Subject: Pneumatic motion simulator seat for our skid experiments

Hello,

We are a university group that studies how drivers catch a skid. We need one pneumatic motion simulator seat, built in our own workshop, that makes a driver feel the tail of the car step out to the left or right. We want clear pushes on command from our simulation computer (USB), not exact positions.

The rider weighs up to 100 kg. The seat should swing through 27° in all, at 15°/s or more. We record the actual yaw angle, and 1° is good enough. Riders put their full weight on the low side of the frame as they climb in, pull themselves up by the steering wheel (allow 300 N) and brake with up to 200 N.

We already have these parts:
- a car seat on slides, with four M8 threads underneath, 474 mm apart across and 218 mm along, and 580 mm wide over its trims
- a game wheel with a table clamp that opens to about 100 mm
- a pedal set with four M5 threads on 150 x 140 mm

The laboratory is dry and has air at 6 bar on a Euro coupling, DN 7.2. The controls should run on 12 V and about 6 W, because we use a battery while recording muscle signals. We have 2.6 x 2.1 m of raised floor. Nothing may be screwed to it or swing outside that area during a run, and the machine may weigh 150 kg without the rider.

The seated rider must be able to reach a stop. It must take the thrust away within 3 seconds and must never start a movement itself.

We can spend about €1,500 on materials and bought parts, not counting what we own.

Regards,
Driving research group

# The design

**What has to move, and what has to hold**

The moving load is a 100 kg rider and a rig that I put at 44 kg. Three other loads count: a rider's full weight on one side of the frame, 300 N on the wheel and 200 N on a pedal. Only one machine is built, so no piece may need a mould of its own.

**Where the seat turns**

A turntable under the seat would turn the rider almost on the spot, and its bearing would carry all the weight. I put an upright pivot under the pedals instead. The rider's weight is then 0.78 m behind it and can swing about 185 mm each way, which is what a sliding tail does.

The weight rests on two casters, 755 mm behind the pivot and 270 mm to each side. With the rider at rest, each carries about 70 kg. A rider who steps on the frame's rear corner loads one with 154 kg, which is 44 kg too much for a common 110 kg caster, so both are rated at 200 kg and have polyurethane tyres 40 mm wide. Their forks are rigid, with the axles turned 19.7° to point at the pivot. Swivelling casters would have to turn round at every reversal before they rolled cleanly.

**Pushing the tail**

A rod cylinder could push halfway along, 0.5 m from the pivot. For the same torque it needs a 50 mm bore. With air on both sides at rest, its 20 mm rod leaves 314 mm² x 0.6 MPa = 188 N unbalanced, or 94 N m that pushes the seat to one side. A rodless cylinder has equal areas, so I lay one across the tail, although it costs more. Its bore is 32 mm and its stroke 500 mm.

- **Thrust:** 804 mm² x 0.6 MPa = 483 N, or about 430 N after seal friction.
- **Torque:** 430 N x 1.055 m = 454 N m in the middle and 441 N m at the ends.
- **Need:** the inertia is about 61 kg m² for the rider and 30 for the rig. Reaching 15°/s in 0.2 s takes about 120 N m, and the casters' rolling drag about 30 N m.
- **Swing:** asin(250/1055) = 13.7° each way.

**From a straight carriage to a swinging tail**

The tail moves on an arc and strays 15 mm to either side of the cylinder's line. Two 6000 bearings on a pin at the tail therefore run in a 26.1 mm track, cut across an aluminium 7075 block. The track is 70 mm deep, so the tail can rise and sink without loading the carriage. The block rocks on a 6 mm dowel through the carriage's eye. The two rollers, 32 mm apart, keep it upright, so the eye gets thrust but no tipping moment from the block.

The eye lies 50 mm above the bore. At stall that makes 483 N x 0.05 m = 24 N m on the carriage, and the tail's stray adds 7 N m of yaw, or 13 with the longer cylinder described below. That is near the limit without an outer guide, so the cylinder's rating for both together must be checked before buying; if it is too low, a guide must be added. A stall must not be held, so the controller has to release the valve when the yaw angle has stood still for 1 s.

**A pivot that survives a foot on the rail**

A rider who stands on a rail, 285 mm from the middle, makes about 280 N m. The tail's own weight on the casters holds back about 90, so the pivot sees some 190 N m. Two 6005 bearings, 40 mm apart, take 190/0.04 = 4.8 kN each, of 6.5 kN static rating. They sit in a turned aluminium housing on a folded 4 mm steel fork, around a 25 mm steel spindle.

The front cross tube passes this moment on. At the pivot's bolts PVC alone would reach about 47 MPa, roughly its breaking strength. An aluminium liner with a 2.9 mm wall is glued inside and would carry the moment alone at about 70 MPa.

**A frame of drain pipe**

Welded steel needs a welder and a jig, and aluminium profile needs a bracket at every joint. The €1,500 decides for 50 x 3 mm PVC drain pipe with solvent-weld fittings: 40 sawn lengths of 21 kinds.

The seat's slides stand 237 mm from the middle, over the tee sockets, so the rider's weight goes into fittings and not into the middle of a pipe. A 45° strut on each side carries the wheel shelf, and a diagonal ties its top to the tail. The diagonals lie 100 mm outside the rails, because in the rails' plane they would run through the seat's trims.

Boards are bolted through the pipes. Printed PETG saddles cup the pipe at each bolt, and steel sleeves take the M6 bolts' preload. The seat board and wheel shelf are 18 mm plywood, and the pedal board is 9 mm.

**A floor of its own**

Nothing may be screwed to the laboratory's floor, so the cylinder, pivot and caster track share one platform. It is 2,290 x 1,820 mm, of 18 mm plywood on 70 x 45 mm pine. Friction should hold it: 220 kg x 9.81 x 0.3 = 650 N against 430 N of thrust. With the seat empty it is only 350 N, so trial runs need ballast. A 3 mm steel deck of that area would weigh 98 kg alone, while this whole platform weighs about 76 kg.

**Air, signals and the stop**

Pushes on command need only a 5/3 solenoid valve, which is much cheaper than a proportional one. I choose a pressure-centre spool: at rest both chambers stay full, their forces cancel, and each stroke starts against an air cushion. A 1.5 mm orifice in each cylinder port limits the speed.

A 3/2 soft-start and dump valve comes first in the line, with a non-return valve screwed into its supply port. Without that, pulling the air plug would drain the chambers unevenly and could start a stroke. The latching stop button, on the left diagonal beside the rider's thigh, cuts the current to all three coils, and the dump valve then vents both chambers. A third orifice in its exhaust lets them fall nearly together, to spare an off-centre seat a push.

Each coil takes 2.5 W. With two on and the controller running, the draw is 12 V x 0.47 A = 5.6 W. A potentiometer on the spindle's own axis reads yaw without any linkage. The controller releases the valve 80 mm before either end, and the cylinder's cushions are there if it fails to.

**Leads, assembly and service**

The wheel's and pedals' leads run along the right strut, and the stop's lead runs along the left rail. The wheel's and the stop's leads leave the moving frame within 0.4 m of the pivot, where it moves little. The driver board, adapter and USB hub lie in an open box on the platform.

The side frames are cemented first. The drilled cross tubes are bolted to their boards, which then act as jigs while the tubes are cemented into the frames. The cockpit is lowered onto the pivot's cradle with its rollers entering the track. Two flange bolts hold it, and the pedal set goes on after them. For service, the pedals and those two bolts come off, the wheel's and the stop's leads are unplugged, and the cockpit lifts away.

**Check against the brief**

- **Rider, 100 kg:** met by the casters at rest, at about 70 kg on each, of 200 rated. A hard push shifts weight to one of them, which is to be tested.
- **Swing, 27°:** missed in use. The stops allow 27.4°, but the valve lets go at 9.3° each way and the seat coasts to 12.3° at most, or 24.6° in all. To push as far as 13.5°, the cylinder needs a stroke of 2 x (1,055 mm x sin 13.5° + 80 mm) = 653 mm; the track must grow with it, and the 5/3 valve must make room for its right bracket. The tail then strays 26 mm to either side of the cylinder's line, so the block must be about 56 mm wide, and the neck of the steel tongue that carries the pin, 48 mm long and 17 mm wide, would strike its walls. A longer, slimmer neck that still bears the thrust has to be worked out. The model below lacks the longer cylinder, and I won't release it for building until it's in.
- **Pushes by USB:** not shown. The leads are in the model, but the controller's program must still be written and tested.
- **Speed, 15°/s:** to be tested; I estimate 19°/s.
- **Yaw angle, 1°:** to be tested. A 10-bit reading of a 300° track steps by 0.3°.
- **Full weight on the frame's side:** to be tested. The casters hold: a rider who stands right over one loads it with about 120 kg, of 200 rated. At the diagonal's foot, 385 mm from the middle, it is 100 kg x (940/755 + 385/270)/2 + 20 kg = 154 kg. The pivot's bearings and liner hold too; its fork and screws, and the pipe rails themselves, are to be tested.
- **Wheel, 300 N, and pedals, 200 N:** pulled at the rim's top, the shelf's stub sees about 13 MPa, of roughly 47 at breaking, and the pedal board at most 15 MPa. The wheel's clamp and the pedal set are to be tested.
- **Seat, wheel and pedals:** met. The boards are drilled at 474 x 218 mm for the seat and 150 x 140 mm for the pedals, the 580 mm trims fit between the diagonals, 712 mm apart, and the wheel's clamp closes on 94 mm, of about 100.
- **Air supply:** met, with a DN 7.2 plug at 6 bar.
- **Controls, 12 V and 6 W:** met, at 5.6 W. The adapter's plug pulls off the driver board, so your battery can take its place; a lead for it isn't included.
- **Floor, 2.6 x 2.1 m:** met in a run with the backrest up. With the valve and air plug at its side, the platform takes 2.29 x 2.07 m. Even at the longer cylinder's ends, asin(326/1055) = 18°, the frame's rear corner reaches 0.97 m x sin 18° + 0.41 m x cos 18° = 0.69 m to the side, and the platform's nearer edge is 0.8 m out. With the seat slid back, the headrest raised and the backrest laid right back, it reaches 0.33 m past the platform. That makes 2.62 m, so the recliner needs a stop for runs, which isn't in the model yet.
- **No screws in the floor:** met, though the platform's grip at a hard stop is to be tested.
- **Mass, 150 kg:** met, at about 120 kg.
- **Stop:** in reach, 0.26 m ahead of the backrest's hinge and 0.39 m left of the middle; the rest is to be tested. Whether venting can move an off-centre seat must be worked out first. I expect the thrust to be gone in 0.7 s, or 2 s past a stuck spool. The longer cylinder holds 653/500 = 1.3 times the air, which makes that 0.9 s and 2.6 s, of the 3 s allowed. A moving seat runs on 60 to 100 mm at the tail. When the air plug is pulled, the non-return valve keeps both chambers full until the dump valve vents them, so no stroke starts. The seat can still move with the plug out, so the button must be pressed before any work on it.
- **€1,500:** not costed; the parts must be priced before release. Drain pipe, plywood and the simple valve serve it.
- **Your workshop:** open. Please confirm that it has a lathe, a mill, a folder for 4 mm steel and a 3D printer.

design.py (build123d, millimetres) builds the pieces and their assembly, and ends with product, the parts list, where each made piece names the folder of its shop programs. Its other words: bodies: what moves as one, the first standing still; joins: how the copies of a body hold; joints: a tree, each at 0 in the pose drawn; stops: copies that meet at the end of a range; loops: pins that close a linkage; couples: gears, screws, belts and cables; cables: drawn only; order: each copy with the way it comes from, and how far; show: about six seconds of the product at work; along: threaded on before the wire is fixed; bends: pressed aside as the other moves; carries: the load of its use; yearly: how many are made in a year; spec: the ratings, loads, sizes and flows of such a product; drives: what moves each axis; tools: tool points with their payload; unit: two parts of one bought reducer or screw. Part 1 of 4:

FILE: design.py
"""Pneumatic motion seat: a cockpit of PVC pipe that a rodless air cylinder swings about a front pivot.

The origin is on the floor under the pivot; +x points to the nose, and the rider's right is -y.
"""

import math

from build123d import *


X, Y, Z = Vector(1, 0, 0), Vector(0, 1, 0), Vector(0, 0, 1)
SIDES = (-1, 1)  # right, left
CUT = Mode.SUBTRACT
FROM_BASE = (Align.CENTER, Align.CENTER, Align.MIN)


def slope(degrees):
    """The direction in the side view that rises from +x by this angle."""
    return Vector(math.cos(math.radians(degrees)), 0, math.sin(math.radians(degrees)))


# ---------------------------------------------------------------- sizes

# Screws: clearance holes, heads, washers
CLEAR = {3: 3.4, 4: 4.5, 5: 5.5, 6: 6.6, 8: 9}
SINK_M6 = 13.5  # countersink for ISO 10642 M6
WASHER_T, HEAVY_WASHER_T, SEAT_WASHER_T, PEDAL_WASHER_T = 1.6, 3, 2, 1

# Platform: two sheets on a timber frame
PLY, THIN_PLY = 18, 9
SHEET_L, DECK_W, SEAM_X, DECK_Y = 1145, 1820, -377, 105
TIMBER_W, TIMBER_H, JOIST_PITCH, DECK_LIP = 70, 45, 370, 10
DECK = TIMBER_H + PLY
BEAM_Y = (DECK_W - TIMBER_W) / 2 - DECK_LIP
JOIST_SCREWS = [(-17, -600), (17, -200), (-17, 200), (17, 600)]
BEAM_SCREWS = [s * x for x in (60, 570, 1085) for s in SIDES]
DECK_SCREW, DECK_PILOT, BRACKET_PILOT = (4, 60), (2.5, 15.5), 2.8  # driven from below, so the casters' track stays smooth
LONG_SCREW = (4.2, 50)  # reaches the frame's timbers

# Pipe and solvent-weld fittings: EN 1329 drain pipe, 50 x 3
PIPE_D, PIPE_WALL = 50, 3
SOCKET_D, SOCKET_L, HUB_D, WAIST_D = 50.2, 32, 58, 55
TEE_Z, ELBOW_Z, BEND_Z, COUPLING_Z = 33, 38, 14, 2  # from a fitting's centre to the pipe's end
ELBOW_R = 30
TEE_L = TEE_Z + SOCKET_L
HUB_R = HUB_D / 2
LINER_D, LINER_WALL, LINER_PLAY = 44, 3, 0.2  # aluminium tube in the front tube
OPEN_SCREW_AT = 54  # across the mouth of an open tee
PAD_L, PAD_W, PAD_T = 30, 22, 3

# Casters: rigid, 100 x 40 wheel, 100 x 85 plate with four holes on 80 x 60
# A rider who steps on a diagonal's foot loads one with 154 kg, of 200 rated.
CASTER_H, CASTER_WHEEL_D, CASTER_WHEEL_W, CASTER_RIM_D, CASTER_AXLE_D = 125, 100, 40, 66, 12
CASTER_PLATE, CASTER_HOLES, CASTER_SHEET = (100, 85), (80, 60), 3
PLATE_T, CASTER_PAD_R = 10, 12  # the pads between the casters and the frame

# Frame
RAIL_Y, DIAGONAL_Y, CASTER_Y = 285, 385, 270
PLATE_Z = DECK + CASTER_H
RAIL_Z = PLATE_Z + PLATE_T + HUB_R
REAR_X, CASTER_X, SEAT_X, MID_X = -940, -755, -570, -340
NIPPLE_L, BRACE_L = 66, 85
STRUT_L, STRUT_TEE_AT = 605, 435
RIGHT_TEE_AT, RIGHT_COUPLING_AT, LEFT_TEE_AT = 230, 438, 560  # up the diagonals
STUB_L = 142
RISE, STRUT = slope(45), slope(135)
REAR, CASTER, SEAT_TUBE, MID, FRONT = (Vector(x, 0, RAIL_Z) for x in (REAR_X, CASTER_X, SEAT_X, MID_X, 0))
KNEE = FRONT + X * (TEE_Z + NIPPLE_L + BEND_Z)
NOSE_TEE = KNEE + RISE * (BEND_Z + NIPPLE_L + TEE_Z)
NOSE = NOSE_TEE + RISE * (TEE_Z + NIPPLE_L + ELBOW_Z)
STRUT_TEE, APEX = NOSE_TEE + STRUT * STRUT_TEE_AT, NOSE_TEE + STRUT * STRUT_L
POST_TOP = STRUT_TEE - RISE * (TEE_Z + BRACE_L + BEND_Z)
POST = Vector(POST_TOP.X, 0, RAIL_Z)
DIAGONAL, DIAGONAL_L = (APEX - REAR).normalized(), (APEX - REAR).length
DIAGONAL_UP = DIAGONAL.cross(Y)
CROSS_L = 2 * (RAIL_Y - TEE_Z)
CASTER_TOE = math.degrees(math.atan2(CASTER_Y, -CASTER_X))  # each axle points at the pivot

# Through bolts, their saddles, and the steel sleeves that take their preload
SADDLE_W, SADDLE_L, SADDLE_H = 44, 24, 14
SLEEVE_D, SLEEVE_WALL, SLEEVE_HOLE, SADDLE_HOLE = 10, 1.5, 10.2, 10.4
SLEEVE_SHORT = 0.3  # the saddles grip the pipe before the bolt closes on its sleeve
CASTER_BOLTS, REAR_BOLT, SEAT_TUBE_BOLT = (125, 185), 80, 150
SHELF_BOLT, STUB_BOLT, PEDAL_BOLT, PIVOT_BOLT = 95, 125, 80, 35
STOP_AT, STOP_BOLT = 300, 45

# Boards
BOARD_Z = RAIL_Z + HUB_R
BOARD_X, BOARD_W, BOARD_R = (-975, -475), 510, 20
BATTEN_X, BATTEN_W, BATTEN_H = (-994, -600), 70, 20
SHELF_X, SHELF_W, SHELF_R, HEAD_POCKET = (-22, 143), 560, 6, (20, 8)  # from the top tube
CLAMP_BOARD_X, CLAMP_BOARD_W = (-22, 150), 240
SHELF_TOP = APEX.Z + HUB_R + PLY
PEDAL_BOARD_X, PEDAL_BOARD_W, PEDAL_BOARD_R = (-46, 358), 216, 30  # up the slope from the front tube
PEDAL_NOTCH = (42, 104)  # clears the pivot's bolts
PEDAL_SCREWS = [(u, s * 70) for u in (70, 220) for s in SIDES]
NOSE_REACH = NOSE - FRONT  # the pedal board lies over the front tube and under the nose tube
PEDAL_SLOPE = math.degrees(math.atan2(NOSE_REACH.Z, NOSE_REACH.X) - math.asin((HUB_D + THIN_PLY) / NOSE_REACH.length))
PEDAL_WAY, PEDAL_UP = slope(PEDAL_SLOPE), slope(PEDAL_SLOPE + 90)
HEEL_BOLTS, TOE_BOLTS = ([(u, s * PEDAL_BOLT) for s in SIDES] for u in (0, NOSE_REACH.dot(PEDAL_WAY)))

# Rodless cylinder: bore 32, stroke 500, both ports in the right cap
CYL_X, CYL_H = -1040, 47
CYL_Z = DECK + CYL_H
BORE, STROKE, CYL_L, CAP_L = 32, 500, 750, 28
CYL_W, CYL_LOW, CYL_HIGH, CYL_CORNER = 54, -28, 34, 9
BARREL_L = CYL_L - 2 * CAP_L
PISTON_L = BARREL_L - STROKE
SLOT_W, SEAL_AT, CUSHION_D, CUSHION_BORE, CUSHION_L = 8, 88, 12, 6, 35
DUCT, DUCT_D = (-14, -20), 5
PORT_Z, PORT_Y, PORT_D, PORT_L = (-3, -19), 10, 9.7, 7  # G1/8, each with a flat sealing face 15 across
BARREL_CHAMFER, CAP_CHAMFER = 3, 1
CAP_HEADS, CAP_PLUGS = (40, 44), (-11, 9)  # on each cap's outer face
CARRIAGE_W, CARRIAGE_L, CARRIAGE_TOP, WIPER_L = 20, 130, 57, 10
CARRIAGE_SCREWS, CARRIAGE_EYE_Z, CARRIAGE_EYE_D = (-50, -25, 25, 50), 50, 6.05
CAP_SCREW_X, CAP_SCREW_Z = 22, (32, 60)
CLAMP_SCREW, WIPER_SCREW = (6, 0, CYL_HIGH - 3), (0, WIPER_L - 4, CYL_HIGH + 16)
FITTING_L, NON_RETURN_L, NEEDLE_D, NEEDLE_L = 18, 30, 5, 17

# Perforated angles
ANGLE_T, ANGLE_R, ANGLE_CORNER, ANGLE_HOLE, ANGLE_BIG_HOLE = 3, 3, 6, 5, 11
CYL_ANGLE = (65, 95, 50)  # width, height, foot
RIB_Z, RIB_L, RIB_W, RIB_H = 40, 34, 8, 4  # the pressed rib's top; it ends short of the bend
CYL_ANGLE_INNER = (13, (66, 87))  # two more columns of holes
CYL_ANGLE_ROWS, CYL_ANGLE_BIG_Z, CYL_ANGLE_FOOT_ROWS = (18, 32, 46, 60, 74, 86), 79, (20, 38)
PIVOT_ANGLE, PIVOT_ANGLE_FOOT_ROWS = (55, 50, 45), (16, 36)

# Coupling: two rollers on the tail run in a tall track across a block that rocks on the carriage's eye
# The thrust enters at the eye, 50 above the bore: 24 N m of pitch and 7 of yaw at stall, 14 and 4 in running. The tail can sink 11 and lift 50.
ROLLER_ARM = 1055  # from the pivot; the rollers stray 15 to either side of the cylinder's line
YAW = round(math.degrees(math.asin(STROKE / 2 / ROLLER_ARM)), 2)
BLOCK_W, BLOCK_L, BLOCK_H, BLOCK_SLOT_W, BLOCK_SLOT_H = 45, 50, 86, 20.2, 18
TRACK_W, TRACK_DEPTH, TRACK_LEAD_IN, LEAD_IN = 26.1, 70, 3, 0.5
CARRIAGE_PIN, BLOCK_PIN_Z, BLOCK_PIN_HOLE = (6, 60), 10, 5.98
BLOCK_Z = CYL_Z + CARRIAGE_EYE_Z - BLOCK_PIN_Z
TONGUE_T, TONGUE_ROOT, TONGUE_NECK, TONGUE_EYE_D, TONGUE_HOLE = 8, (44, 200), (48, 17), 22, 10.1
TONGUE_Z, TONGUE_PIN = RAIL_Z - HUB_R - TONGUE_T, ROLLER_ARM + REAR_X
ROLLER, ROLLER_PITCH = (10, 15.1, 26, 8), 32  # 6000: bore, inner ring, outside, width
SHIM = (10.1, 14, 1)
ROLLER_SPACER = (*SHIM[:2], ROLLER_PITCH - ROLLER[3] - SHIM[2] - TONGUE_T)
PIN_AF, PIN_HEAD, PIN_THREAD = 13, 3, 15
PIN_PLAIN = ROLLER_PITCH + ROLLER[3] - 2
PIN_L = ROLLER_PITCH + ROLLER[3] + PIN_THREAD
PIN_Z = TONGUE_Z - SHIM[2] - ROLLER[3]
ROLLER_AT = Vector(-ROLLER_ARM, 0, PIN_Z + ROLLER[3] / 2)

# Pivot
# A rider who steps on a rail tilts it with up to 190 N m: 4.8 kN on each bearing, of 6.5 kN static rating.
PIVOT_BLOCK_X, PIVOT_BLOCK_W, PIVOT_BLOCK_H = (-60, 65), 69, 27
FORK_BOLT_X, FORK_BOLT_Z = 16, 16
FORK_T, FORK_R, FORK_TOP, FORK_L, FORK_END_L = 4, 4, 71, 76, 56
PIVOT_BEARING, BEARING_PITCH = (25, 32, 47, 12), 40  # 6005
BEARING_STACK, BEARING_SPACER = BEARING_PITCH + PIVOT_BEARING[3], (25.2, 31, BEARING_PITCH - PIVOT_BEARING[3])
HOUSING_D, HOUSING_EYE, HOUSING_SCREW, HOUSING_TAP = 72, 42, (18, 23), 14
HOUSING_SEAT = PIVOT_BEARING[2] - 0.02  # N7
CRADLE_T, CRADLE_R, CRADLE_L, CRADLE_W, CRADLE_H, CRADLE_SEAT_D, CRADLE_RELIEF = 3, 3, 64, 120, 45, 50.6, (24, 10)
FLANGE_D, FLANGE_T, SHOULDER_D = 90, 8, 31
FLANGE_TOP = RAIL_Z - HUB_R - CRADLE_T - DECK - FORK_TOP
SPINDLE_THREAD, SPINDLE_PITCH, SPINDLE_RELIEF, SPINDLE_NOSE_D, SPINDLE_END, SET_SCREW_Z = 12, 1.5, (22.7, 3), 14, -20, -16
LOCK_NUT = (38, 10.5)  # GUK, M25 x 1.5
POT_D, POT_H, POT_BUSH, POT_SHAFT_D, POT_SHAFT_L, POT_FLAT, POT_FLAT_L, POT_TAB = 24, 11, (10, 8), 6, 24, 1.5, 14, 10.5
POT_SOCKET, POT_HOLE, POT_TAB_HOLE, SENSOR_HOLE = 14, 10.2, 3, 4
SENSOR_Z = FORK_TOP + SPINDLE_END + POT_SOCKET - 1 - POT_SHAFT_L
SENSOR_T, SENSOR_W, SENSOR_TIP_W, SENSOR_SLOT = 1.5, 26, 14, (16, 4.2)
SENSOR_PIN, SENSOR_PIN_X, SENSOR_PIN_HOLE = (4, 36), -45, (4.1, 18)
LEAD_CLIP_X, LEAD_CLIP_W, LEAD_CLIP_T, LEAD_CLIP_SCREW = 54, 9, 2, 9

# Car seat, measured from the recliner's axis
RECLINER = Vector(-1015, 0, DECK + 432)
BACK_LEAN, RECLINE, RECLINER_RATIO, SLIDE, HEAD_LIFT = 20, (-50, 10), 30, (-40, 160), (0, 50)
SLIDE_Y, SLIDE_X, RUNNER_X, SLIDE_W, SLIDE_H, RUNNER_H = 237, (-1055, -560), (-1000, -535), 44, 30, 36
SLIDE_Z = BOARD_Z + PLY + BATTEN_H
SLIDE_NUT_D, SLIDE_TAB = 14, 4
SLIDE_BOLTS = (-870, -870 + SLIDE[1] - SLIDE[0] + SLIDE_NUT_D + SLIDE_TAB)
SEAT_SHEET, SIDE_Y, PAN_Z = 2.5, 222, -70
SEAT_FLOOR = SLIDE_Z + RUNNER_H - RECLINER.Z
DISC_D, DISC_T, GEAR_T, GEAR_HUB_D, GEAR_PIN = 72, 8, 5, 40, (28, 6)
BACK_SIDE_Y = SIDE_Y - DISC_T - GEAR_T
KNOB_D, KNOB_Y, KNOB_H, KNOB_LOBES, KNOB_RINGS, KNOB_SHAFT_D = 88, 258, 26, 8, (64, 40), 8
RECLINER_CLIP, CLIP_PLAY = (6, 12, 0.7), 0.1  # DIN 6799: groove, outside, thickness
HINGE_Y, WAVE_WASHER = SIDE_Y + SEAT_SHEET, (8.4, 16, 0.5)  # a friction spring keeps the knob from creeping
BOW_X, BOW_Y, BOW_D, GUIDE_D, BOW_FOOT, BOW_KNEE = -14, 65, 10, 16, 485, 590
TRIM_Y, TRIM_BOSSES = (257, 290), ((130, -120), (400, -110))
TRIM = [(8, -88), (214, -72), (470, -56), (498, -78), (478, -119), (380, -140), (220, -148), (60, -151), (17, -134)]
BUCKLE_FOOT, BUCKLE_RISE, BUCKLE_STALK, BUCKLE = Vector(190, 276, -74), 36, 45, (46, 24, 72)  # on the left trim
# Rows: along, back face, centre panel, bolster crest, half width, and on the backrest the seam down its flank
BACKREST = [(-104, 30, 62, 72, 225, 56), (-98, -5, 68, 90, 240, 69), (-84, -30, 78, 106, 248, 82), (-55, -46, 92, 128, 252, 96), (-25, -54, 99, 152, 254, 99),
            (20, -64, 104, 186, 255, 86), (65, -71, 104, 196, 255, 71), (140, -80, 92, 175, 255, 44), (235, -88, 70, 130, 250, 10),
            (330, -92, 50, 91, 243, -13), (420, -90, 38, 67, 235, -23), (490, -82, 30, 50, 226, -27), (540, -71, 22, 35, 214, -26),
            (563, -59, 13, 22, 196, -24), (574, -40, -2, 3, 165, -21)]
CUSHION = [(90, -87, -56, -32, 240), (145, -87, -50, -11, 250), (235, -85, -37, 11, 253), (325, -83, -19, 30, 255), (415, -83, 6, 49, 255),
           (485, -89, 30, 58, 252), (535, -94, 38, 55, 246), (565, -80, 28, 39, 234), (583, -56, 8, 15, 215), (590, -34, -12, -8, 185)]
BOLSTER_W, SEAM_W = 115, 4
BACKREST_SEAMS, CUSHION_SEAMS = (190, 340), (325, 425)
BACKREST_BOLSTER_SEAMS, CUSHION_BOLSTER_SEAMS = (278, 418), (335, 520)
# Rows: height, rear, front, half width
HEADREST = [(549, -236, -180, 86), (556, -256, -157, 112), (575, -265, -141, 128), (605, -265, -132, 134), (643, -247, -130, 134),
            (675, -243, -139, 130), (718, -257, -163, 121), (748, -259, -187, 106), (761, -252, -206, 87), (765, -243, -220, 64)]

# Game wheel
WHEEL_HUB, WHEEL_TILT, STEERING = Vector(-409, 0, DECK + 808), 18.5, 90
RIM_R, RIM_D, GRIP_D, GRIP_CORE_D, GRIP_ARC = 115, 27, 33, 20, (-52, 42)
GRIP_ROOT, THUMB_BUTTON = (80, 27, 11), (35, 8, 19)  # from x, half width, half thickness; angle, diameter, height
COLUMN_D, COLUMN_END, WHEEL_SHAFT = 50, 52, (30, 100)
# Rows: x, bottom, top (both from the shelf's top), half width
WHEEL_BASE = [(-360, 0, 66, 45), (-352, -20, 80, 85), (-335, -28, 91, 112), (-305, -30, 97, 124), (-268, -30, 93, 127),
              (-223, -30, 79, 123), (-186, -30, 63, 114), (-131, -26, 38, 94), (-110, -20, 20, 74), (-102, -10, 10, 55)]
WHEEL_HOOD, HOOD_T = [(-338, 120), (-324, 78), (-298, 40), (-205, 56), (-205, 120)], 4
WHEEL_SEAMS, WHEEL_SEAM_W = (-347, -298), 1.5
JAW_W, JAW_SCREW_X, JAW_TOP, JAW_SEAT, JAW_FACE = 70, -285, -26, -108, -2 * PLY - HUB_D
JAW = [(-346, JAW_TOP), (-344, -56), (-320, -88), (-272, -120), (-215, -126), (-150, -122), (-146, JAW_FACE), (-272, JAW_FACE), (-300, -66), (-318, JAW_TOP)]

# Pedal set, measured on its board
PEDAL_Y, PEDAL_HINGE, PEDAL_TRAVEL, PEDAL_ARM = 55, (140, 18), 20, (20, 22, 105)
PEDAL_PLAN = [(-46, -104), (180, -106), (282, -72), (282, 72), (180, 106), (-46, 104)]
PEDAL_RAMP = ((-46, 22), (105, 40))

# 5/3 valve, lying on its side
VALVE_AT, VALVE_TURN = (-1080, -545), 52
VALVE_L, VALVE_W, VALVE_H, PILOT_L, COIL_L, SPOOL_D = 64, 35, 22, 38, 30, 10
VALVE_SUPPLY_PITCH, VALVE_WORK_PITCH, SPOOL_STROKE, SPOOL_LAND, SPOOL_WAIST_D = 19, 9.5, 4, (10, 13.5), 5
VALVE_HOLES = [(-VALVE_SUPPLY_PITCH, -1), (0, -1), (VALVE_SUPPLY_PITCH, -1), (-VALVE_WORK_PITCH, 1), (VALVE_WORK_PITCH, 1)]
TUBE_D = 6
ORIFICE_D, ORIFICE_T, ORIFICE_BORE = 8.4, 1, 1.5  # in each of the cylinder's ports and in the dump valve's exhaust
SILENCER_HOLLOW = (6, 2)  # in its inner end

# Soft-start and dump valve, on the right beam
DUMP_X, DUMP_H, DUMP_COVER, DUMP_STROKE, DUMP_WAIST = -930, 30, 6, 8, (-12, 20)
DUMP_HOLES = (-VALVE_SUPPLY_PITCH, 0, VALVE_SUPPLY_PITCH)  # supply, outlet, exhaust
DUMP_SCREWS = [(s * 26, s * 10) for s in SIDES]

# Control box
BOX_AT, BOX, BOX_WALL = Vector(538, -495, DECK), (200, 270, 200), 2.5
LEAD_D = 3.5
BOX_PLATE, PCB, PCB_T, PCB_R, PCB_HOLES, PCB_AT, SPACER_H = (165, 235), (116, 70), 1.6, 3, (106, 60), (0, -65), 8
TERMINALS = {"supply": -42, "stop": -26, "left": -10, "right": 6, "dump": 22, "sensor": 40}  # along the board's edge
TERMINAL_Y, TERMINAL_PITCH, TERMINAL_H = -28, 3.81, (9.2, 18.5)  # header, and with its plug
NANO_USB = (-22, 18, 6)
ADAPTER, ADAPTER_AT, HUB, HUB_AT = (90, 50, 32), (0, 80), (90, 30, 18), (0, 22)
RIM_CLIP, RIM_CLIP_EYE = (6.5, 12, 10), 7  # across the wall, along it, and down it
STOP_BOX, STOP_EAR, STOP_GLAND = (68, 68, 52), (112, 26, 8), (16, 20)
STRUT_STRAPS, LEAD_OFF = (85, 215, 520), 32  # up the right strut
DIAGONAL_STRAP, FRONT_STRAP = 130, 170


# ---------------------------------------------------------------- features used in several pieces

def at(point, z=Z, x=None):
    """A place with its origin at point and its own z and x along the given directions."""
    return Location(Plane(origin=point, x_dir=x, z_dir=z))


def turned(profile, plane=Plane.XZ, axis=Axis.Z, mode=Mode.ADD):
    with BuildSketch(plane, mode=Mode.PRIVATE) as section:
        Polygon(*profile, align=None)
    revolve(section.sketch, axis=axis, mode=mode)


def prism(outline, plane, amount, radius=0, both=False, mode=Mode.ADD):
    with BuildSketch(plane, mode=Mode.PRIVATE) as section:
        Polygon(*outline, align=None)
        if radius:
            fillet(section.vertices(), radius)
    extrude(section.sketch, amount=amount, dir=plane.z_dir, both=both, mode=mode)


def slab(x, y, z, radius=0, mode=Mode.ADD):
    """A box between the limits x, y and z, with its upright edges rounded."""
    prism([(x[0], y[0]), (x[1], y[0]), (x[1], y[1]), (x[0], y[1])], Plane.XY.offset(min(z)), abs(z[1] - z[0]), radius, mode=mode)


def rod(start, end, d, mode=Mode.ADD):
    start, end = Vector(start), Vector(end)
    with Locations(at(start, end - start)):
        Cylinder(d / 2, (end - start).length, align=FROM_BASE, mode=mode)


def bent_rod(points, d, radius, mode=Mode.ADD):
    with BuildLine(mode=Mode.PRIVATE) as path:
        FilletPolyline(*points, radius=radius)
    with BuildSketch(Plane(origin=points[0], z_dir=Vector(points[1]) - Vector(points[0])), mode=Mode.PRIVATE) as section:
        Circle(d / 2)
    sweep(section.sketch, path.wire(), mode=mode)


def hexagon(flats, z0, z1, mode=Mode.ADD):
    with BuildSketch(Plane.XY.offset(z0), mode=Mode.PRIVATE) as section:
        RegularPolygon(flats / 2, 6, major_radius=False)
    extrude(section.sketch, amount=z1 - z0, mode=mode)


def arc_slot(plane, radius, start, arc, width, depth):
    """Cuts the way of a stop pin."""
    with BuildSketch(plane, mode=Mode.PRIVATE) as section:
        SlotArc(Edge.make_circle(radius, start_angle=start, end_angle=start + arc), width)
    extrude(section.sketch, amount=depth, dir=plane.z_dir, mode=CUT)


def both_ways(size):
    return (-size / 2, size / 2)


def mirrored(half):
    """A closed outline from its half on the positive side of the first coordinate."""
    return half + [(-a, b) for a, b in reversed(half) if a]


def even(rows, count):
    """Rows at even steps, on curves that pass through the given ones and never overshoot them."""
    steps = [math.hypot(b[0] - a[0], max(abs(v - u) for u, v in zip(a[1:], b[1:]))) for a, b in zip(rows, rows[1:])]
    rates = [[(v - u) / h for u, v in zip(a, b)] for a, b, h in zip(rows, rows[1:], steps)]
    slopes = [rates[0], *([2 * p * q / (p + q) if p * q > 0 else 0 for p, q in zip(a, b)] for a, b in zip(rates, rates[1:])), rates[-1]]
    out = []
    for i in range(count):
        s, k = i * sum(steps) / (count - 1), 0
        while k < len(steps) - 1 and s > steps[k]:
            s, k = s - steps[k], k + 1
        t, h = s / steps[k], steps[k]
        out.append([(1 + 2 * t) * (1 - t) ** 2 * a + t * (1 - t) ** 2 * h * p + t * t * (3 - 2 * t) * b + t * t * (t - 1) * h * q
                    for a, b, p, q in zip(rows[k], rows[k + 1], slopes[k], slopes[k + 1])])
    return out


def oval(plane, along, low, high, half, fullness):
    """A rounded section across y: fullness 2 is an ellipse, 6 nearly a box. The plane's x runs from low to high."""
    def bulge(v):
        return math.copysign(abs(v) ** (2 / fullness), v)
    turns = [(k + 0.5) * math.tau / 20 for k in range(20)]
    points = [plane.from_local_coords(((low + high) / 2 + (high - low) / 2 * bulge(math.cos(t)), half * bulge(math.sin(t)), along)) for t in turns]
    return Wire([Edge.make_spline(points, periodic=True, parameters=list(range(21)))])


def flipped(points):
    return [(t, -y) for t, y in reversed(points)]


def stitch(t, half):
    """The groove of a seam in a pad's side, as two runs from front to back."""
    return [[(t + SEAM_W / 2, half), (t, half - SEAM_W / 2)], [(t, half - SEAM_W / 2), (t - SEAM_W / 2, half)]]


def sewn(plane, along, front, side, back):
    """A closed section from its half: the front panel, the runs of one side and the back panel. The runs meet in seams."""
    runs = [flipped(front) + front, *side, back + flipped(back), *(flipped(run) for run in reversed(side))]
    return Wire([Edge.make_spline([plane.from_local_coords((t, y, along)) for t, y in run]) for run in runs])


def bolster(panel, crest, half):
    """The run of a pad's section from its centre panel up to its crest."""
    rise = crest - panel
    return [(panel - 3, half - BOLSTER_W), (panel + 0.42 * rise, half - 88), (crest - 0.12 * rise, half - 54), (crest, half - 32)]


def upholstered(plane, along, back, panel, crest, half, flank=None):
    """A section of a seat pad: centre panel, bolster, side and back. A pad with a seam down its flank has its piping on the bolster's edge."""
    depth, inner, slant = crest - back, half - BOLSTER_W, bolster(panel, crest, half)
    centre = [(panel + 4, 0.25 * inner), (panel + 2, 0.7 * inner), slant[0]]
    edge, corner = (crest - 0.05 * depth, half - 14), [(back + 0.14 * depth, half - 9), (back + 0.02 * depth, half - 40), (back, half - 90), (back, 40)]
    if flank is None:
        seam = stitch(crest - 0.22 * depth, half - 3)
        return sewn(plane, along, centre, [slant, [slant[-1], edge, seam[0][0]], *seam], [seam[1][1], (back + 0.45 * depth, half), *corner])
    piping, seam = stitch(edge[0] - SEAM_W / 2, edge[1]), stitch(flank, half)
    side = [slant, [slant[-1], (crest - 0.015 * depth, half - 22), edge], *piping, [piping[1][1], ((edge[0] - SEAM_W + flank) / 2, half - 3), seam[0][0]], *seam]
    return sewn(plane, along, centre, side, [seam[1][1], ((flank + corner[0][0]) / 2, half - 1), *corner])


def pillow(height, rear, front, half):
    """A section of the headrest, whose face and back are sewn together."""
    depth = front - rear
    seam = stitch(rear + 0.6 * depth, half)
    face = [(front, 0.25 * half), (front - 0.02 * depth, 0.6 * half), (front - 0.13 * depth, 0.89 * half), seam[0][0]]
    back = [seam[1][1], (rear + 0.25 * depth, 0.96 * half), (rear + 0.05 * depth, 0.74 * half), (rear, 0.3 * half)]
    return sewn(Plane.XY, height, face, seam, back)


def cross_seams(plane, rows, on_panel, on_bolsters):
    """Cuts the stitched grooves across a pad's centre panel and across its bolsters."""
    fine = even(rows, 400)

    def row_at(place):
        return min(fine, key=lambda row: abs(row[0] - place))[:5]
    for along, _, panel, _, half in map(row_at, on_panel):
        rod(*(plane.from_local_coords((panel + 5, s * (half - BOLSTER_W - 6), along)) for s in SIDES), 11, CUT)
    for along, _, panel, crest, half in map(row_at, on_bolsters):
        for s in SIDES:
            path = Edge.make_spline([plane.from_local_coords((t + 1, s * y, along)) for t, y in bolster(panel, crest, half)]).trim(0.04, 0.96)
            with BuildSketch(Plane(origin=path @ 0, z_dir=path % 0), mode=Mode.PRIVATE) as section:
                Circle(SEAM_W * 0.75)
            sweep(section.sketch, path, mode=CUT)


LENGTHWISE = Plane(origin=(0, 0, 0), x_dir=Z, z_dir=X)  # rows that run along x and rise in z


# ---------------------------------------------------------------- pipes: length, and cross holes as (place, turn)

def gap(length, *fittings):
    """The cut length of a pipe between fittings whose centres are this far apart."""
    return math.floor(length - sum(fittings) + 0.05)


def across(*places, turn=0):
    return [(CROSS_L / 2 + s * y, turn) for y in places for s in SIDES]


PIPES = {
    "Nipple": (NIPPLE_L, []),
    "Rear rail": (gap(CASTER_X - REAR_X, TEE_Z, TEE_Z), []),
    "Middle rail": (gap(MID_X - SEAT_X, TEE_Z, TEE_Z), []),
    "Front rail": (gap(-POST.X, TEE_Z, TEE_Z), []),
    "Post": (gap(POST_TOP.Z - RAIL_Z, TEE_Z, BEND_Z), []),
    "Brace": (BRACE_L, []),
    "Lower strut": (gap(STRUT_TEE_AT, TEE_Z, TEE_Z), []),
    "Upper strut": (gap(STRUT_L - STRUT_TEE_AT, TEE_Z, TEE_Z), []),
    "Right lower diagonal": (gap(RIGHT_TEE_AT, ELBOW_Z, TEE_Z), []),
    "Right middle diagonal": (gap(RIGHT_COUPLING_AT - RIGHT_TEE_AT, TEE_Z, COUPLING_Z), []),
    "Right upper diagonal": (gap(DIAGONAL_L - RIGHT_COUPLING_AT, COUPLING_Z, ELBOW_Z), []),
    "Left lower diagonal": (gap(LEFT_TEE_AT, ELBOW_Z, TEE_Z), [(STOP_AT - ELBOW_Z + s * STOP_BOLT, 0) for s in SIDES]),
    "Left upper diagonal": (gap(DIAGONAL_L - LEFT_TEE_AT, TEE_Z, ELBOW_Z), []),
    "Rear tube": (CROSS_L, across(REAR_BOLT)),
    "Caster tube": (CROSS_L, across(*CASTER_BOLTS)),
    "Seat tube": (CROSS_L, across(SEAT_TUBE_BOLT)),
    "Front tube": (CROSS_L, across(PIVOT_BOLT) + across(PEDAL_BOLT, turn=-PEDAL_SLOPE)),
    "Middle tube": (gap(RAIL_Y, TEE_Z, TEE_Z), []),
    "Top tube": (gap(RAIL_Y, TEE_Z, TEE_Z), [(SHELF_BOLT - TEE_Z, 0)]),
    "Nose tube": (gap(RAIL_Y, COUPLING_Z, ELBOW_Z), [(PEDAL_BOLT - COUPLING_Z, 0)]),
    "Shelf stub": (STUB_L, [(STUB_BOLT - TEE_Z, 0)]),
}


def pipe(name, d=PIPE_D, bore=PIPE_D - 2 * PIPE_WALL):
    length, holes = PIPES[name]
    with BuildPart() as part:
        with BuildSketch():
            Circle(d / 2)
            Circle(bore / 2, mode=CUT)
        extrude(amount=length)
        for place, turn in holes:
            with Locations(at(Z * place, X.rotate(Axis.Z, turn))):
                Cylinder(SLEEVE_HOLE / 2, 2 * d, mode=CUT)
    return part.part


def make_nipple():
    return pipe("Nipple")


def make_rear_rail():
    return pipe("Rear rail")


def make_middle_rail():
    return pipe("Middle rail")


def make_front_rail():
    return pipe("Front rail")


def make_post():
    return pipe("Post")


def make_brace():
    return pipe("Brace")


def make_lower_strut():
    return pipe("Lower strut")


def make_upper_strut():
    return pipe("Upper strut")


def make_right_lower_diagonal():
    return pipe("Right lower diagonal")


def make_right_middle_diagonal():
    return pipe("Right middle diagonal")


def make_right_upper_diagonal():
    return pipe("Right upper diagonal")


def make_left_lower_diagonal():
    return pipe("Left lower diagonal")


def make_left_upper_diagonal():
    return pipe("Left upper diagonal")


def make_rear_tube():
    return pipe("Rear tube")


def make_caster_tube():
    return pipe("Caster tube")


def make_seat_tube():
    return pipe("Seat tube")


def make_front_tube():
    return pipe("Front tube")


def make_front_liner():
    """Carries the front tube's bending from tee to tee: 70 MPa at the pivot's bolts with a rider standing on a rail.."""
    return pipe("Front tube", LINER_D - LINER_PLAY, LINER_D - 2 * LINER_WALL)


def make_middle_tube():
    return pipe("Middle tube")


def make_top_tube():
    return pipe("Top tube")


def make_nose_tube():
    return pipe("Nose tube")


def make_shelf_stub():
    return pipe("Shelf stub")


# ---------------------------------------------------------------- bought pipe fittings

def socket(way, start, shoulder):
    """One branch of a fitting: its waist from start, and the pipe's socket from the shoulder on."""
    bore, mouth = PIPE_D / 2 - PIPE_WALL, shoulder + SOCKET_L
    root = [(bore, start), (WAIST_D / 2, start)]
    step = [(WAIST_D / 2, shoulder - 1.5)] if shoulder - start > 1.5 else []
    plane = Plane(origin=(0, 0, 0), x_dir=Y, z_dir=Y.cross(way))
    turned([*root, *step, (HUB_R, shoulder + 1), (HUB_R, mouth - 0.6), (HUB_R - 0.6, mouth), (SOCKET_D / 2 + 1, mouth), (SOCKET_D / 2, mouth - 1),
            (SOCKET_D / 2, shoulder), *([(bore, shoulder)] if shoulder > start else [])], plane, Axis((0, 0, 0), way))


def swept_waist(reach, radius, angle):
    """The curved middle of an elbow, from the +z branch round toward +x."""
    with BuildSketch(Plane.XY.offset(reach), mode=Mode.PRIVATE) as section:
        Circle(WAIST_D / 2)
        Circle(PIPE_D / 2 - PIPE_WALL, mode=CUT)
    revolve(section.sketch, Axis((radius, 0, reach), -Y), angle)


def tee_body():
    for way in (Z, -Z, X):
        socket(way, TEE_Z - 3, TEE_Z)
    for d, mode in ((WAIST_D, Mode.ADD), (PIPE_D - 2 * PIPE_WALL, CUT)):
        with BuildSketch(Plane(origin=Z * (3 - TEE_Z), x_dir=-X, z_dir=Z), mode=Mode.PRIVATE) as run:
            Circle(d / 2)
        extrude(run.sketch, amount=2 * (TEE_Z - 3), mode=mode)
        with BuildSketch(Plane.YZ, mode=Mode.PRIVATE) as branch:
            Circle(d / 2 - 0.5)
        extrude(branch.sketch, amount=TEE_Z - 3, mode=mode)


def make_tee():
    with BuildPart() as part:
        tee_body()
    return part.part


def make_open_tee():
    with BuildPart() as part:
        tee_body()
        rod((OPEN_SCREW_AT, -HUB_D, 0), (OPEN_SCREW_AT, HUB_D, 0), CLEAR[5], CUT)
    return part.part


def make_elbow():
    with BuildPart() as part:
        swept_waist(ELBOW_R, ELBOW_R, 90)
        for way in (Z, X):
            socket(way, ELBOW_R, ELBOW_Z)
    return part.part


def make_street_elbow():
    neck, bore = DIAGONAL_Y - RAIL_Y - TEE_L, PIPE_D / 2 - PIPE_WALL
    end = neck + SOCKET_L
    with BuildPart() as part:
        swept_waist(ELBOW_R, ELBOW_R, 90)
        socket(Z, ELBOW_R, ELBOW_Z)
        turned([(ELBOW_R, bore), (ELBOW_R, WAIST_D / 2), (neck - 1, WAIST_D / 2), (neck - 1, PIPE_D / 2), (end - 1, PIPE_D / 2),
                (end, PIPE_D / 2 - 1), (end, bore)], Plane.XY, Axis.X)
    return part.part


def make_bend():
    reach = BEND_Z - 1
    with BuildPart() as part:
        swept_waist(reach, reach / math.tan(math.radians(22.5)), 45)
        for way in (Z, slope(-45)):
            socket(way, reach, BEND_Z)
    return part.part


def make_coupling():
    end = COUPLING_Z + SOCKET_L
    half = [(PIPE_D / 2 - PIPE_WALL, COUPLING_Z), (SOCKET_D / 2, COUPLING_Z), (SOCKET_D / 2, end - 1), (SOCKET_D / 2 + 1, end), (HUB_R - 0.6, end), (HUB_R, end - 0.6)]
    with BuildPart() as part:
        turned(half + [(r, -z) for r, z in reversed(half)])
    return part.part


def make_access_plug():
    bore, top = PIPE_D / 2 - PIPE_WALL, SOCKET_L + 27
    with BuildPart() as part:
        turned([(bore, 0), (PIPE_D / 2 - 1, 0), (PIPE_D / 2, 1), (PIPE_D / 2, SOCKET_L + 1), (WAIST_D / 2, SOCKET_L + 1), (WAIST_D / 2, top - 16),
                (HUB_R + 1, top - 16), (HUB_R + 1, top - 2), (HUB_R - 1, top), (0, top), (0, top - 3), (bore, top - 3)])
        with Locations((0, 0, top - 15)), PolarLocations(HUB_R + 1, 12):
            Box(3, 3, 12, align=FROM_BASE)
    return part.part


def make_floor_pad():
    with BuildPart() as part:
        slab(both_ways(PAD_L), both_ways(PAD_W), (-HUB_R - PAD_T, -HUB_R + 2), 3)
        rod(X * -PAD_L, X * PAD_L, HUB_D, CUT)
    return part.part


def make_strap():
    with BuildPart() as part:
        for grow, mode in ((2, Mode.ADD), (0, CUT)):
            with BuildSketch():
                Circle(PIPE_D / 2 + grow)
                with Locations((LEAD_OFF - 6, 0)):
                    RectangleRounded(22 + 2 * grow, 16 + 2 * grow, 6 + grow)
            extrude(amount=12.5, both=True, mode=mode)
    return part.part


# ---------------------------------------------------------------- platform

JOISTS, PIVOT_JOIST = [Vector(SEAM_X + k * JOIST_PITCH, DECK_Y) for k in (-3, -2, -1, 0, 2, 3)], Vector(0, DECK_Y)
BEAMS = [Vector(SEAM_X, DECK_Y + s * BEAM_Y) for s in SIDES]
JOIST_L = 2 * BEAM_Y - TIMBER_W
DECK_SCREWS = [joist + Vector(p) for joist in (*JOISTS, PIVOT_JOIST) for p in JOIST_SCREWS] + [beam + X * x for beam in BEAMS for x in BEAM_SCREWS]


def timber(x, y, screws, pilots=()):
    with BuildPart() as part:
        Box(x, y, TIMBER_H, align=FROM_BASE)
        with Locations(*(at((u, v, 0), -Z) for u, v in screws)):
            CounterSinkHole(CLEAR[4] / 2, DECK_SCREW[0], counter_sink_angle=90)
        for point, way, depth in pilots:
            rod(point, point + way * depth, BRACKET_PILOT, CUT)
    return part.part


def beam_pilots():
    """For the dump valve; both beams are drilled alike."""
    return [(Vector(DUMP_X - SEAM_X + x, -TIMBER_W / 2, TIMBER_H / 2 - z), Y, LONG_SCREW[1] - VALVE_W + 3) for x, z in DUMP_SCREWS]


def joist_pilots():
    return [(Vector(p.X, p.Y, TIMBER_H) - PIVOT_JOIST, -Z, LONG_SCREW[1] - PLY) for p in PIVOT_SCREWS]


def make_beam():
    return timber(2 * SHEET_L, TIMBER_W, [(x, 0) for x in BEAM_SCREWS], beam_pilots())


def make_joist():
    return timber(TIMBER_W, JOIST_L, JOIST_SCREWS)


def make_pivot_joist():
    return timber(TIMBER_W, JOIST_L, JOIST_SCREWS, joist_pilots())


def sheet_holes(s):
    """The frame's screws and the brackets' screws in the rear (-1) or the front sheet, from its middle."""
    middle = Vector(SEAM_X + s * SHEET_L / 2, DECK_Y)
    return [[tuple(p - middle)[:2] for p in points if (p.X - SEAM_X) * s > 0] for points in (DECK_SCREWS, BRACKET_SCREWS + PIVOT_SCREWS)]


def deck_sheet(s):
    frame, brackets = sheet_holes(s)
    with BuildPart() as part:
        Box(SHEET_L, DECK_W, PLY, align=FROM_BASE)
        with Locations(*(at((x, y, 0), -Z) for x, y in frame)):
            Hole(DECK_PILOT[0] / 2, DECK_PILOT[1])
        with Locations(*brackets):
            Hole(BRACKET_PILOT / 2)
    return part.part


def make_rear_deck():
    return deck_sheet(-1)


def make_front_deck():
    return deck_sheet(1)


# ---------------------------------------------------------------- saddles and boards

def make_saddle():
    """Cups the pipe level with the fittings."""
    with BuildPart() as part:
        slab(both_ways(SADDLE_W), both_ways(SADDLE_L), (0, SADDLE_H), 3)
        rod((0, -SADDLE_L, HUB_R), (0, SADDLE_L, HUB_R), PIPE_D, CUT)
        Hole(SADDLE_HOLE / 2)
    return part.part


# M6 bolts take 8 N m where their sleeve runs from steel to steel, and 3 N m on the pedal board and the stop box
SLEEVES = {"Seat sleeve": PLY + HUB_D - SLEEVE_SHORT, "Shelf sleeve": 2 * PLY - HEAD_POCKET[1] + HUB_D - SLEEVE_SHORT,
           "Short sleeve": HUB_D - SLEEVE_SHORT, "Block sleeve": PIVOT_BLOCK_W}


def sleeve(name):
    return ring(SLEEVE_D - 2 * SLEEVE_WALL, SLEEVE_D, SLEEVES[name])


def make_seat_sleeve():
    return sleeve("Seat sleeve")


def make_shelf_sleeve():
    return sleeve("Shelf sleeve")


def make_short_sleeve():
    return sleeve("Short sleeve")


def make_block_sleeve():
    return sleeve("Block sleeve")


BOARD_BOLTS = [(x, s * y) for x, y in (*((CASTER_X, y) for y in CASTER_BOLTS), (REAR_X, REAR_BOLT), (SEAT_X, SEAT_TUBE_BOLT)) for s in SIDES]
SEAT_BOLTS = [(x, s * SLIDE_Y) for x in SLIDE_BOLTS for s in SIDES]
SHELF_BOLTS = [(0, -SHELF_BOLT), (0, SHELF_BOLT), (STUB_BOLT, 0)]
PCB_SCREWS = [(PCB_AT[0] + a * PCB_HOLES[0] / 2, PCB_AT[1] + b * PCB_HOLES[1] / 2) for a in SIDES for b in SIDES]
BLOCK_HOLES, PCB_PILOT = [(SENSOR_PIN_X, 0, *SENSOR_PIN_HOLE), (LEAD_CLIP_X, LEAD_CLIP_SCREW, 2.4, 21)], 2


def make_seat_board():
    with BuildPart() as part:
        slab(BOARD_X, both_ways(BOARD_W), (0, PLY), BOARD_R)
        with Locations(*BOARD_BOLTS):
            Hole(SLEEVE_HOLE / 2)
        with Locations(*SEAT_BOLTS):
            Hole(CLEAR[8] / 2)
    return part.part


def make_seat_batten():
    with BuildPart() as part:
        slab(BATTEN_X, both_ways(BATTEN_W), (0, BATTEN_H))
        with Locations(*((x, 0) for x in SLIDE_BOLTS)):
            Hole(CLEAR[8] / 2)
    return part.part


def make_wheel_shelf():
    with BuildPart() as part:
        slab(SHELF_X, both_ways(SHELF_W), (0, PLY), SHELF_R)
        with Locations(*((x, y, PLY) for x, y in SHELF_BOLTS)):
            CounterBoreHole(SLEEVE_HOLE / 2, HEAD_POCKET[0] / 2, HEAD_POCKET[1])
    return part.part


def make_clamp_board():
    with BuildPart() as part:
        slab(CLAMP_BOARD_X, both_ways(CLAMP_BOARD_W), (0, PLY), SHELF_R)
        with Locations(*SHELF_BOLTS):
            Hole(SLEEVE_HOLE / 2)
    return part.part


def pedal_board_sketch():
    (heel, toe), (deep, wide) = PEDAL_BOARD_X, PEDAL_NOTCH
    with BuildSketch(mode=Mode.PRIVATE) as outline:
        with Locations(((heel + toe) / 2, 0)):
            RectangleRounded(toe - heel, PEDAL_BOARD_W, PEDAL_BOARD_R)
        with Locations((heel, 0)):
            RectangleRounded(2 * (deep - heel), wide, 8, mode=CUT)
    return outline.sketch


def make_pedal_board():
    with BuildPart() as part:
        extrude(pedal_board_sketch(), amount=THIN_PLY)
        with Locations(*((u, y, THIN_PLY) for u, y in HEEL_BOLTS)):
            CounterSinkHole(CLEAR[6] / 2, SINK_M6 / 2, counter_sink_angle=90)
        with Locations(*TOE_BOLTS):
            Hole(CLEAR[6] / 2)
        with Locations(*PEDAL_SCREWS):
            Hole(CLEAR[5] / 2)
    return part.part


def make_pivot_block():
    with BuildPart() as part:
        slab(PIVOT_BLOCK_X, both_ways(PIVOT_BLOCK_W), (0, PIVOT_BLOCK_H))
        for s in SIDES:
            rod((s * FORK_BOLT_X, -PIVOT_BLOCK_W, FORK_BOLT_Z), (s * FORK_BOLT_X, PIVOT_BLOCK_W, FORK_BOLT_Z), SLEEVE_HOLE, CUT)
        for x, y, d, depth in BLOCK_HOLES:
            with Locations((x, y, PIVOT_BLOCK_H)):
                Hole(d / 2, depth)
    return part.part


def make_box_plate():
    with BuildPart() as part:
        slab(both_ways(BOX_PLATE[0]), both_ways(BOX_PLATE[1]), (0, PLY), 12)
        with Locations(*PCB_SCREWS):
            Hole(PCB_PILOT / 2)
    return part.part


# ---------------------------------------------------------------- casters

CASTER_SCREWS = [Vector(a * CASTER_HOLES[1] / 2, b * CASTER_HOLES[0] / 2) for a in SIDES for b in SIDES]
PAD_TAPS = [tuple(p.rotate(Axis.Z, CASTER_TOE))[:2] for p in CASTER_SCREWS]
PAD_BOLTS = [(0, CASTER_Y - y) for y in CASTER_BOLTS]


def caster_pad_sketch():
    with BuildSketch(mode=Mode.PRIVATE) as outline:
        RectangleRounded(CASTER_PLATE[1], CASTER_PLATE[0], CASTER_PAD_R, rotation=CASTER_TOE)
        SlotCenterPoint((0, PAD_BOLTS[0][1] / 2), PAD_BOLTS[0], SADDLE_W)
        fillet([v for v in outline.vertices() if abs(abs(v.X) - SADDLE_W / 2) < 0.01 and v.Y < PAD_BOLTS[1][1]], 5)
    return outline.sketch


def make_caster_pad():
    """The right pad."""
    with BuildPart() as part:
        extrude(caster_pad_sketch(), amount=PLATE_T)
        with Locations(*PAD_BOLTS):
            Hole(CLEAR[6] / 2)
        with Locations(*PAD_TAPS):
            Hole(8 / 2)
    return part.part


def make_caster_fork():
    top, inner, t = CASTER_H - CASTER_WHEEL_D / 2, CASTER_WHEEL_W / 2 + 4, CASTER_SHEET
    edge = CASTER_PLATE[1] / 2
    with BuildPart() as part:
        for s in SIDES:
            prism([(s * x, z) for x, z in ((edge, top), (edge - t, top), (edge - t, top - 8), (inner, 14), (inner, -15), (inner + t, -15), (inner + t, 14), (edge, top - 8))],
                  Plane.XZ, 40, both=True)
        prism(mirrored([(36, top), (16, -6), (8, -15)]), Plane.YZ, edge, both=True, mode=Mode.INTERSECT)
        slab((-edge, edge), both_ways(CASTER_PLATE[0]), (top - t, top), 10)
        with Locations(*CASTER_SCREWS):
            Hole(CLEAR[8] / 2)
        rod(X * -inner, X * inner, CASTER_AXLE_D)
        for s in SIDES:
            with BuildSketch(Plane.YZ.offset(s * (inner + t))):
                RegularPolygon(6.5, 6, major_radius=False)
            extrude(amount=s * 6)
    return part.part


def make_caster_centre():
    hub, rim = CASTER_WHEEL_W / 2 + 3.8, CASTER_RIM_D / 2
    with BuildPart() as part:
        turned(mirrored([(hub, CASTER_AXLE_D / 2 + 0.05), (hub, 11), (13, 13), (7, 24), (13, rim - 3), (14, rim)]), Plane.XY, Axis.X)
    return part.part


def make_caster_tyre():
    half, tread = CASTER_WHEEL_W / 2, CASTER_WHEEL_D / 2
    with BuildPart() as part:
        with BuildSketch() as section:
            Polygon(*mirrored([(half - 1, CASTER_RIM_D / 2), (half, tread - 10), (half - 3, tread)]), align=None)
            fillet(section.vertices().group_by(Axis.Y)[-1], 7)
            with Locations(*((s * 4, tread) for s in SIDES)):
                Rectangle(1.5, 2, mode=CUT)
        revolve(axis=Axis.X)
    return part.part


# ---------------------------------------------------------------- rodless cylinder (bought), along y about its bore

def cylinder_outline(foot):
    half = CYL_W / 2
    return mirrored([(half - foot, CYL_LOW), (half, CYL_LOW + foot), (half, CYL_HIGH - CYL_CORNER), (half - CYL_CORNER, CYL_HIGH)])


def band(level, lifted, thick, width, reach, mode=Mode.ADD):
    """A strip along the slot, which the moving parts lead from its level to the lifted one and back."""
    low = [(y, z) for y, z in ((-reach, level), (-72, level), (-44, lifted), (44, lifted), (72, level), (reach, level))]
    prism(low + [(y, z + thick) for y, z in reversed(low)], Plane.YZ, width / 2, both=True, mode=mode)


def make_cylinder_barrel():
    with BuildPart() as part:
        with BuildSketch(Plane.XZ):
            Polygon(*cylinder_outline(BARREL_CHAMFER), align=None)
            Circle(BORE / 2, mode=CUT)
            with Locations((0, CYL_HIGH)):
                Rectangle(SLOT_W, CYL_HIGH * 2 - BORE / 2, mode=CUT)
                Rectangle(12.4, 1, mode=CUT)
            with Locations((0, BORE / 2 - 1)):
                Rectangle(10.4, 3.6, mode=CUT)
            with Locations(DUCT):
                Circle(DUCT_D / 2, mode=CUT)
            with Locations(*((s * x, z) for s in SIDES for x, z in ((13, CYL_HIGH), (CYL_W / 2, 15), (CYL_W / 2, -12), (CYL_W / 2 - 4, CYL_HIGH - 5)))):
                Rectangle(4, 5, mode=CUT)
        extrude(amount=BARREL_L / 2, both=True)
    return part.part


CAP_TAPS = [(s * CAP_SCREW_X, z - CYL_H) for z in CAP_SCREW_Z for s in SIDES]


def clamp_tap(s):
    return [(CLAMP_SCREW[0], s * CAP_L / 2, CYL_HIGH - depth) for depth in (9, 17)]


def needle_tap(s):
    return [(CYL_W / 2 - depth, s * PORT_Y, 0) for depth in (0, NEEDLE_L)]


def wiper_tap(s):
    return [(0, s * (CARRIAGE_L / 2 - depth), WIPER_SCREW[2]) for depth in (0, 8)]

def end_cap(s):
    """The body of the cap on side s, from the barrel's end outward. Its cushion spigot reaches into the barrel."""
    prism(cylinder_outline(CAP_CHAMFER), Plane.XZ, -s * CAP_L)
    slab((-11, 11), (0, s * CAP_L), (CYL_HIGH - 9, CYL_HIGH), mode=CUT)
    turned([(0, 0), (CUSHION_D / 2, 0), (CUSHION_D / 2, s * (2 - CUSHION_L)), (CUSHION_D / 2 - 1, -s * CUSHION_L), (0, -s * CUSHION_L)], Plane.XY, Axis.Y)
    rod(Y * -s * CUSHION_L, Y * s * (PORT_Y + 3), CUSHION_BORE, CUT)
    with BuildSketch(Plane.XZ.offset(-s * CAP_L), mode=Mode.PRIVATE) as heads:
        for places in (GridLocations(*CAP_HEADS, 2, 2), Locations(*((0, z) for z in CAP_PLUGS))):
            with places:
                Circle(4.75)
                Circle(4.25, mode=CUT)
                RegularPolygon(2, 6, major_radius=False)
    extrude(heads.sketch, amount=3, dir=Y * -s, mode=CUT)
    for x, z in CAP_TAPS:
        rod((x, s * CAP_L, z), (x, s * (CAP_L - 10), z), 4, CUT)
    rod((DUCT[0], 0, DUCT[1]), (DUCT[0], s * (PORT_Y + 3), DUCT[1]), DUCT_D, CUT)
    rod(*clamp_tap(s), 3, CUT)
    rod(*needle_tap(s), NEEDLE_D, CUT)  # the cushion's air leaves past the needle
    rod((CYL_W / 2, s * PORT_Y, 0), Y * s * PORT_Y, 2, CUT)
    rod(X * 12, (12, s * PORT_Y, 0), 2, CUT)


def make_port_cap():
    with BuildPart() as part:
        end_cap(-1)
        for z, inner in zip(PORT_Z, (0, DUCT[0])):
            rod((-CYL_W / 2, -PORT_Y, z), (PORT_L - CYL_W / 2, -PORT_Y, z), PORT_D, CUT)
            rod((-CYL_W / 2, -PORT_Y, z), (inner, -PORT_Y, z), 4, CUT)
    return part.part


def make_far_cap():
    with BuildPart() as part:
        end_cap(1)
        rod((DUCT[0], PORT_Y, DUCT[1]), (0, PORT_Y, 0), 4, CUT)
    return part.part


def make_cushion_needle():
    with BuildPart() as part:
        turned([(0, 0), (NEEDLE_D / 2, 0), (NEEDLE_D / 2, -1.8), (1.65, -1.8), (1.65, -3.2), (NEEDLE_D / 2, -3.2), (NEEDLE_D / 2, -10), (1.2, -11), (0.4, -NEEDLE_L - 2), (0, -NEEDLE_L - 2)])
        Box(0.8, NEEDLE_D, 2.4, mode=CUT)
    return part.part


def make_needle_seal():
    """Seals the needle, and holds its setting by friction."""
    with BuildPart() as part, Locations(Z * -2.5):
        Torus(2.075, 0.5)
    return part.part


def make_band_clamp():
    with BuildPart() as part:
        slab((-11, 11), both_ways(CAP_L), (CYL_HIGH - 9, CYL_HIGH + 1))
        chamfer(part.edges().group_by(Axis.Z)[-1], 1)
        with Locations(Vector(CLAMP_SCREW) + Z * 4):
            CounterBoreHole(CLEAR[3] / 2, 3, 4)
    return part.part


def make_sealing_band():
    with BuildPart() as part:
        band(BORE / 2, 7, 0.8, 10, BARREL_L / 2)
    return part.part


def make_cover_band():
    with BuildPart() as part:
        band(CYL_HIGH - 0.5, CYL_HIGH + 7, 0.6, 12, BARREL_L / 2)
    return part.part


def make_carriage():
    """Piston, yoke and carriage."""
    r, end = BORE / 2 - 0.05, PISTON_L / 2
    pocket, floor = CUSHION_D / 2 + 0.05, end - CUSHION_L - 2
    half = [(0, floor), (pocket, floor), (pocket, end), (r, end), (r, SEAL_AT + 3), (12, SEAL_AT + 3), (12, SEAL_AT - 3), (r, SEAL_AT - 3)]
    with BuildPart() as part:
        turned(half + [(a, -b) for a, b in reversed(half)], Plane.XY, Axis.Y)
        slab(both_ways(SLOT_W - 0.2), (-40, 40), (10, CYL_HIGH + 1))
        slab(both_ways(CARRIAGE_W), both_ways(CARRIAGE_L), (CYL_HIGH + 0.3, CARRIAGE_TOP))
        band(BORE / 2 - 0.3, 6.7, 1.4, 10.6, 80, CUT)
        band(CYL_HIGH - 0.8, CYL_HIGH + 6.7, 1.2, 12.6, 80, CUT)
        for s in SIDES:
            prism([(s * 42, 8), (s * 72, BORE / 2), (s * 72, BORE), (s * 42, BORE)], Plane.YZ, 5.3, both=True, mode=CUT)
            rod(*wiper_tap(s), 3, CUT)
        with Locations(*((0, y, CARRIAGE_TOP) for y in CARRIAGE_SCREWS)):
            Hole(5 / 2, 10)
        rod((-CARRIAGE_W, 0, CARRIAGE_EYE_Z), (CARRIAGE_W, 0, CARRIAGE_EYE_Z), CARRIAGE_EYE_D, CUT)
    return part.part


def make_piston_seal():
    with BuildPart() as part:
        turned([(12, -3), (BORE / 2 - 0.6, -3), (BORE / 2, 3), (BORE / 2 - 1, 3), (14, 0), (13, 3), (12, 3)])
    return part.part


def make_wiper():
    with BuildPart() as part:
        slab(both_ways(CARRIAGE_W), (0, WIPER_L), (CYL_HIGH + 0.3, CARRIAGE_TOP - 1))
        slab((-6.3, 6.3), (0, WIPER_L - 2), (CYL_HIGH, CYL_HIGH + 2.5), mode=CUT)
        with Locations(at(Vector(WIPER_SCREW) + Y * 4, Y)):
            CounterBoreHole(CLEAR[3] / 2, 3, 4)
    return part.part


def make_push_in_fitting():
    with BuildPart() as part:
        turned([(2, -6), (PORT_D / 2, -6), (PORT_D / 2, 0), (5.8, 0), (5.8, FITTING_L - 5), (4, FITTING_L - 5), (4, FITTING_L - 3), (6, FITTING_L - 3),
                (6, FITTING_L), (TUBE_D / 2, FITTING_L), (TUBE_D / 2, 3), (2, 3)])
        hexagon(12, 0, 6)
        rod(Z * -6, Z * 6, 4, CUT)
        rod(Z * 3, Z * 7, TUBE_D, CUT)
    return part.part


def make_non_return_fitting():
    """Keeps the chambers full when the air plug is pulled. It is drawn shut."""
    end = NON_RETURN_L
    with BuildPart() as part:
        turned([(0, -6), (PORT_D / 2, -6), (PORT_D / 2, 0), (5.8, 0), (5.8, end - 5), (4, end - 5), (4, end - 3), (6, end - 3), (6, end), (0, end)])
        hexagon(12, 0, 6)
        rod(Z * -6, Z * 8, 4, CUT)
        rod(Z * (end - 15), Z * end, TUBE_D, CUT)
    return part.part


# ---------------------------------------------------------------- angles

def angle_stock(width, height, foot):
    """An angle with its heel at the origin: the upright rises in z, the foot runs toward +y."""
    t = ANGLE_T
    with BuildSketch(Plane.YZ, mode=Mode.PRIVATE) as section:
        Polygon((0, 0), (foot, 0), (foot, t), (t, t), (t, height), (0, height), align=None)
        fillet(section.vertices().sort_by_distance((t, t))[0], ANGLE_R)
        fillet(section.vertices().sort_by_distance((0, 0))[0], ANGLE_R + t)
    return extrude(section.sketch, amount=width / 2, both=True)


def rib(level, mode):
    """One face of the pressed rib: a rounded top on walls at 45 degrees."""
    sections = []
    for grow, y in ((2 * RIB_H, level), (0, level + RIB_H)):
        with BuildSketch(Plane.XZ.offset(-y), mode=Mode.PRIVATE) as section, Locations((0, RIB_Z)):
            SlotOverall(RIB_L + grow, RIB_W + grow, rotation=90)
        sections.append(section.sketch)
    loft(sections, ruled=True, mode=mode)
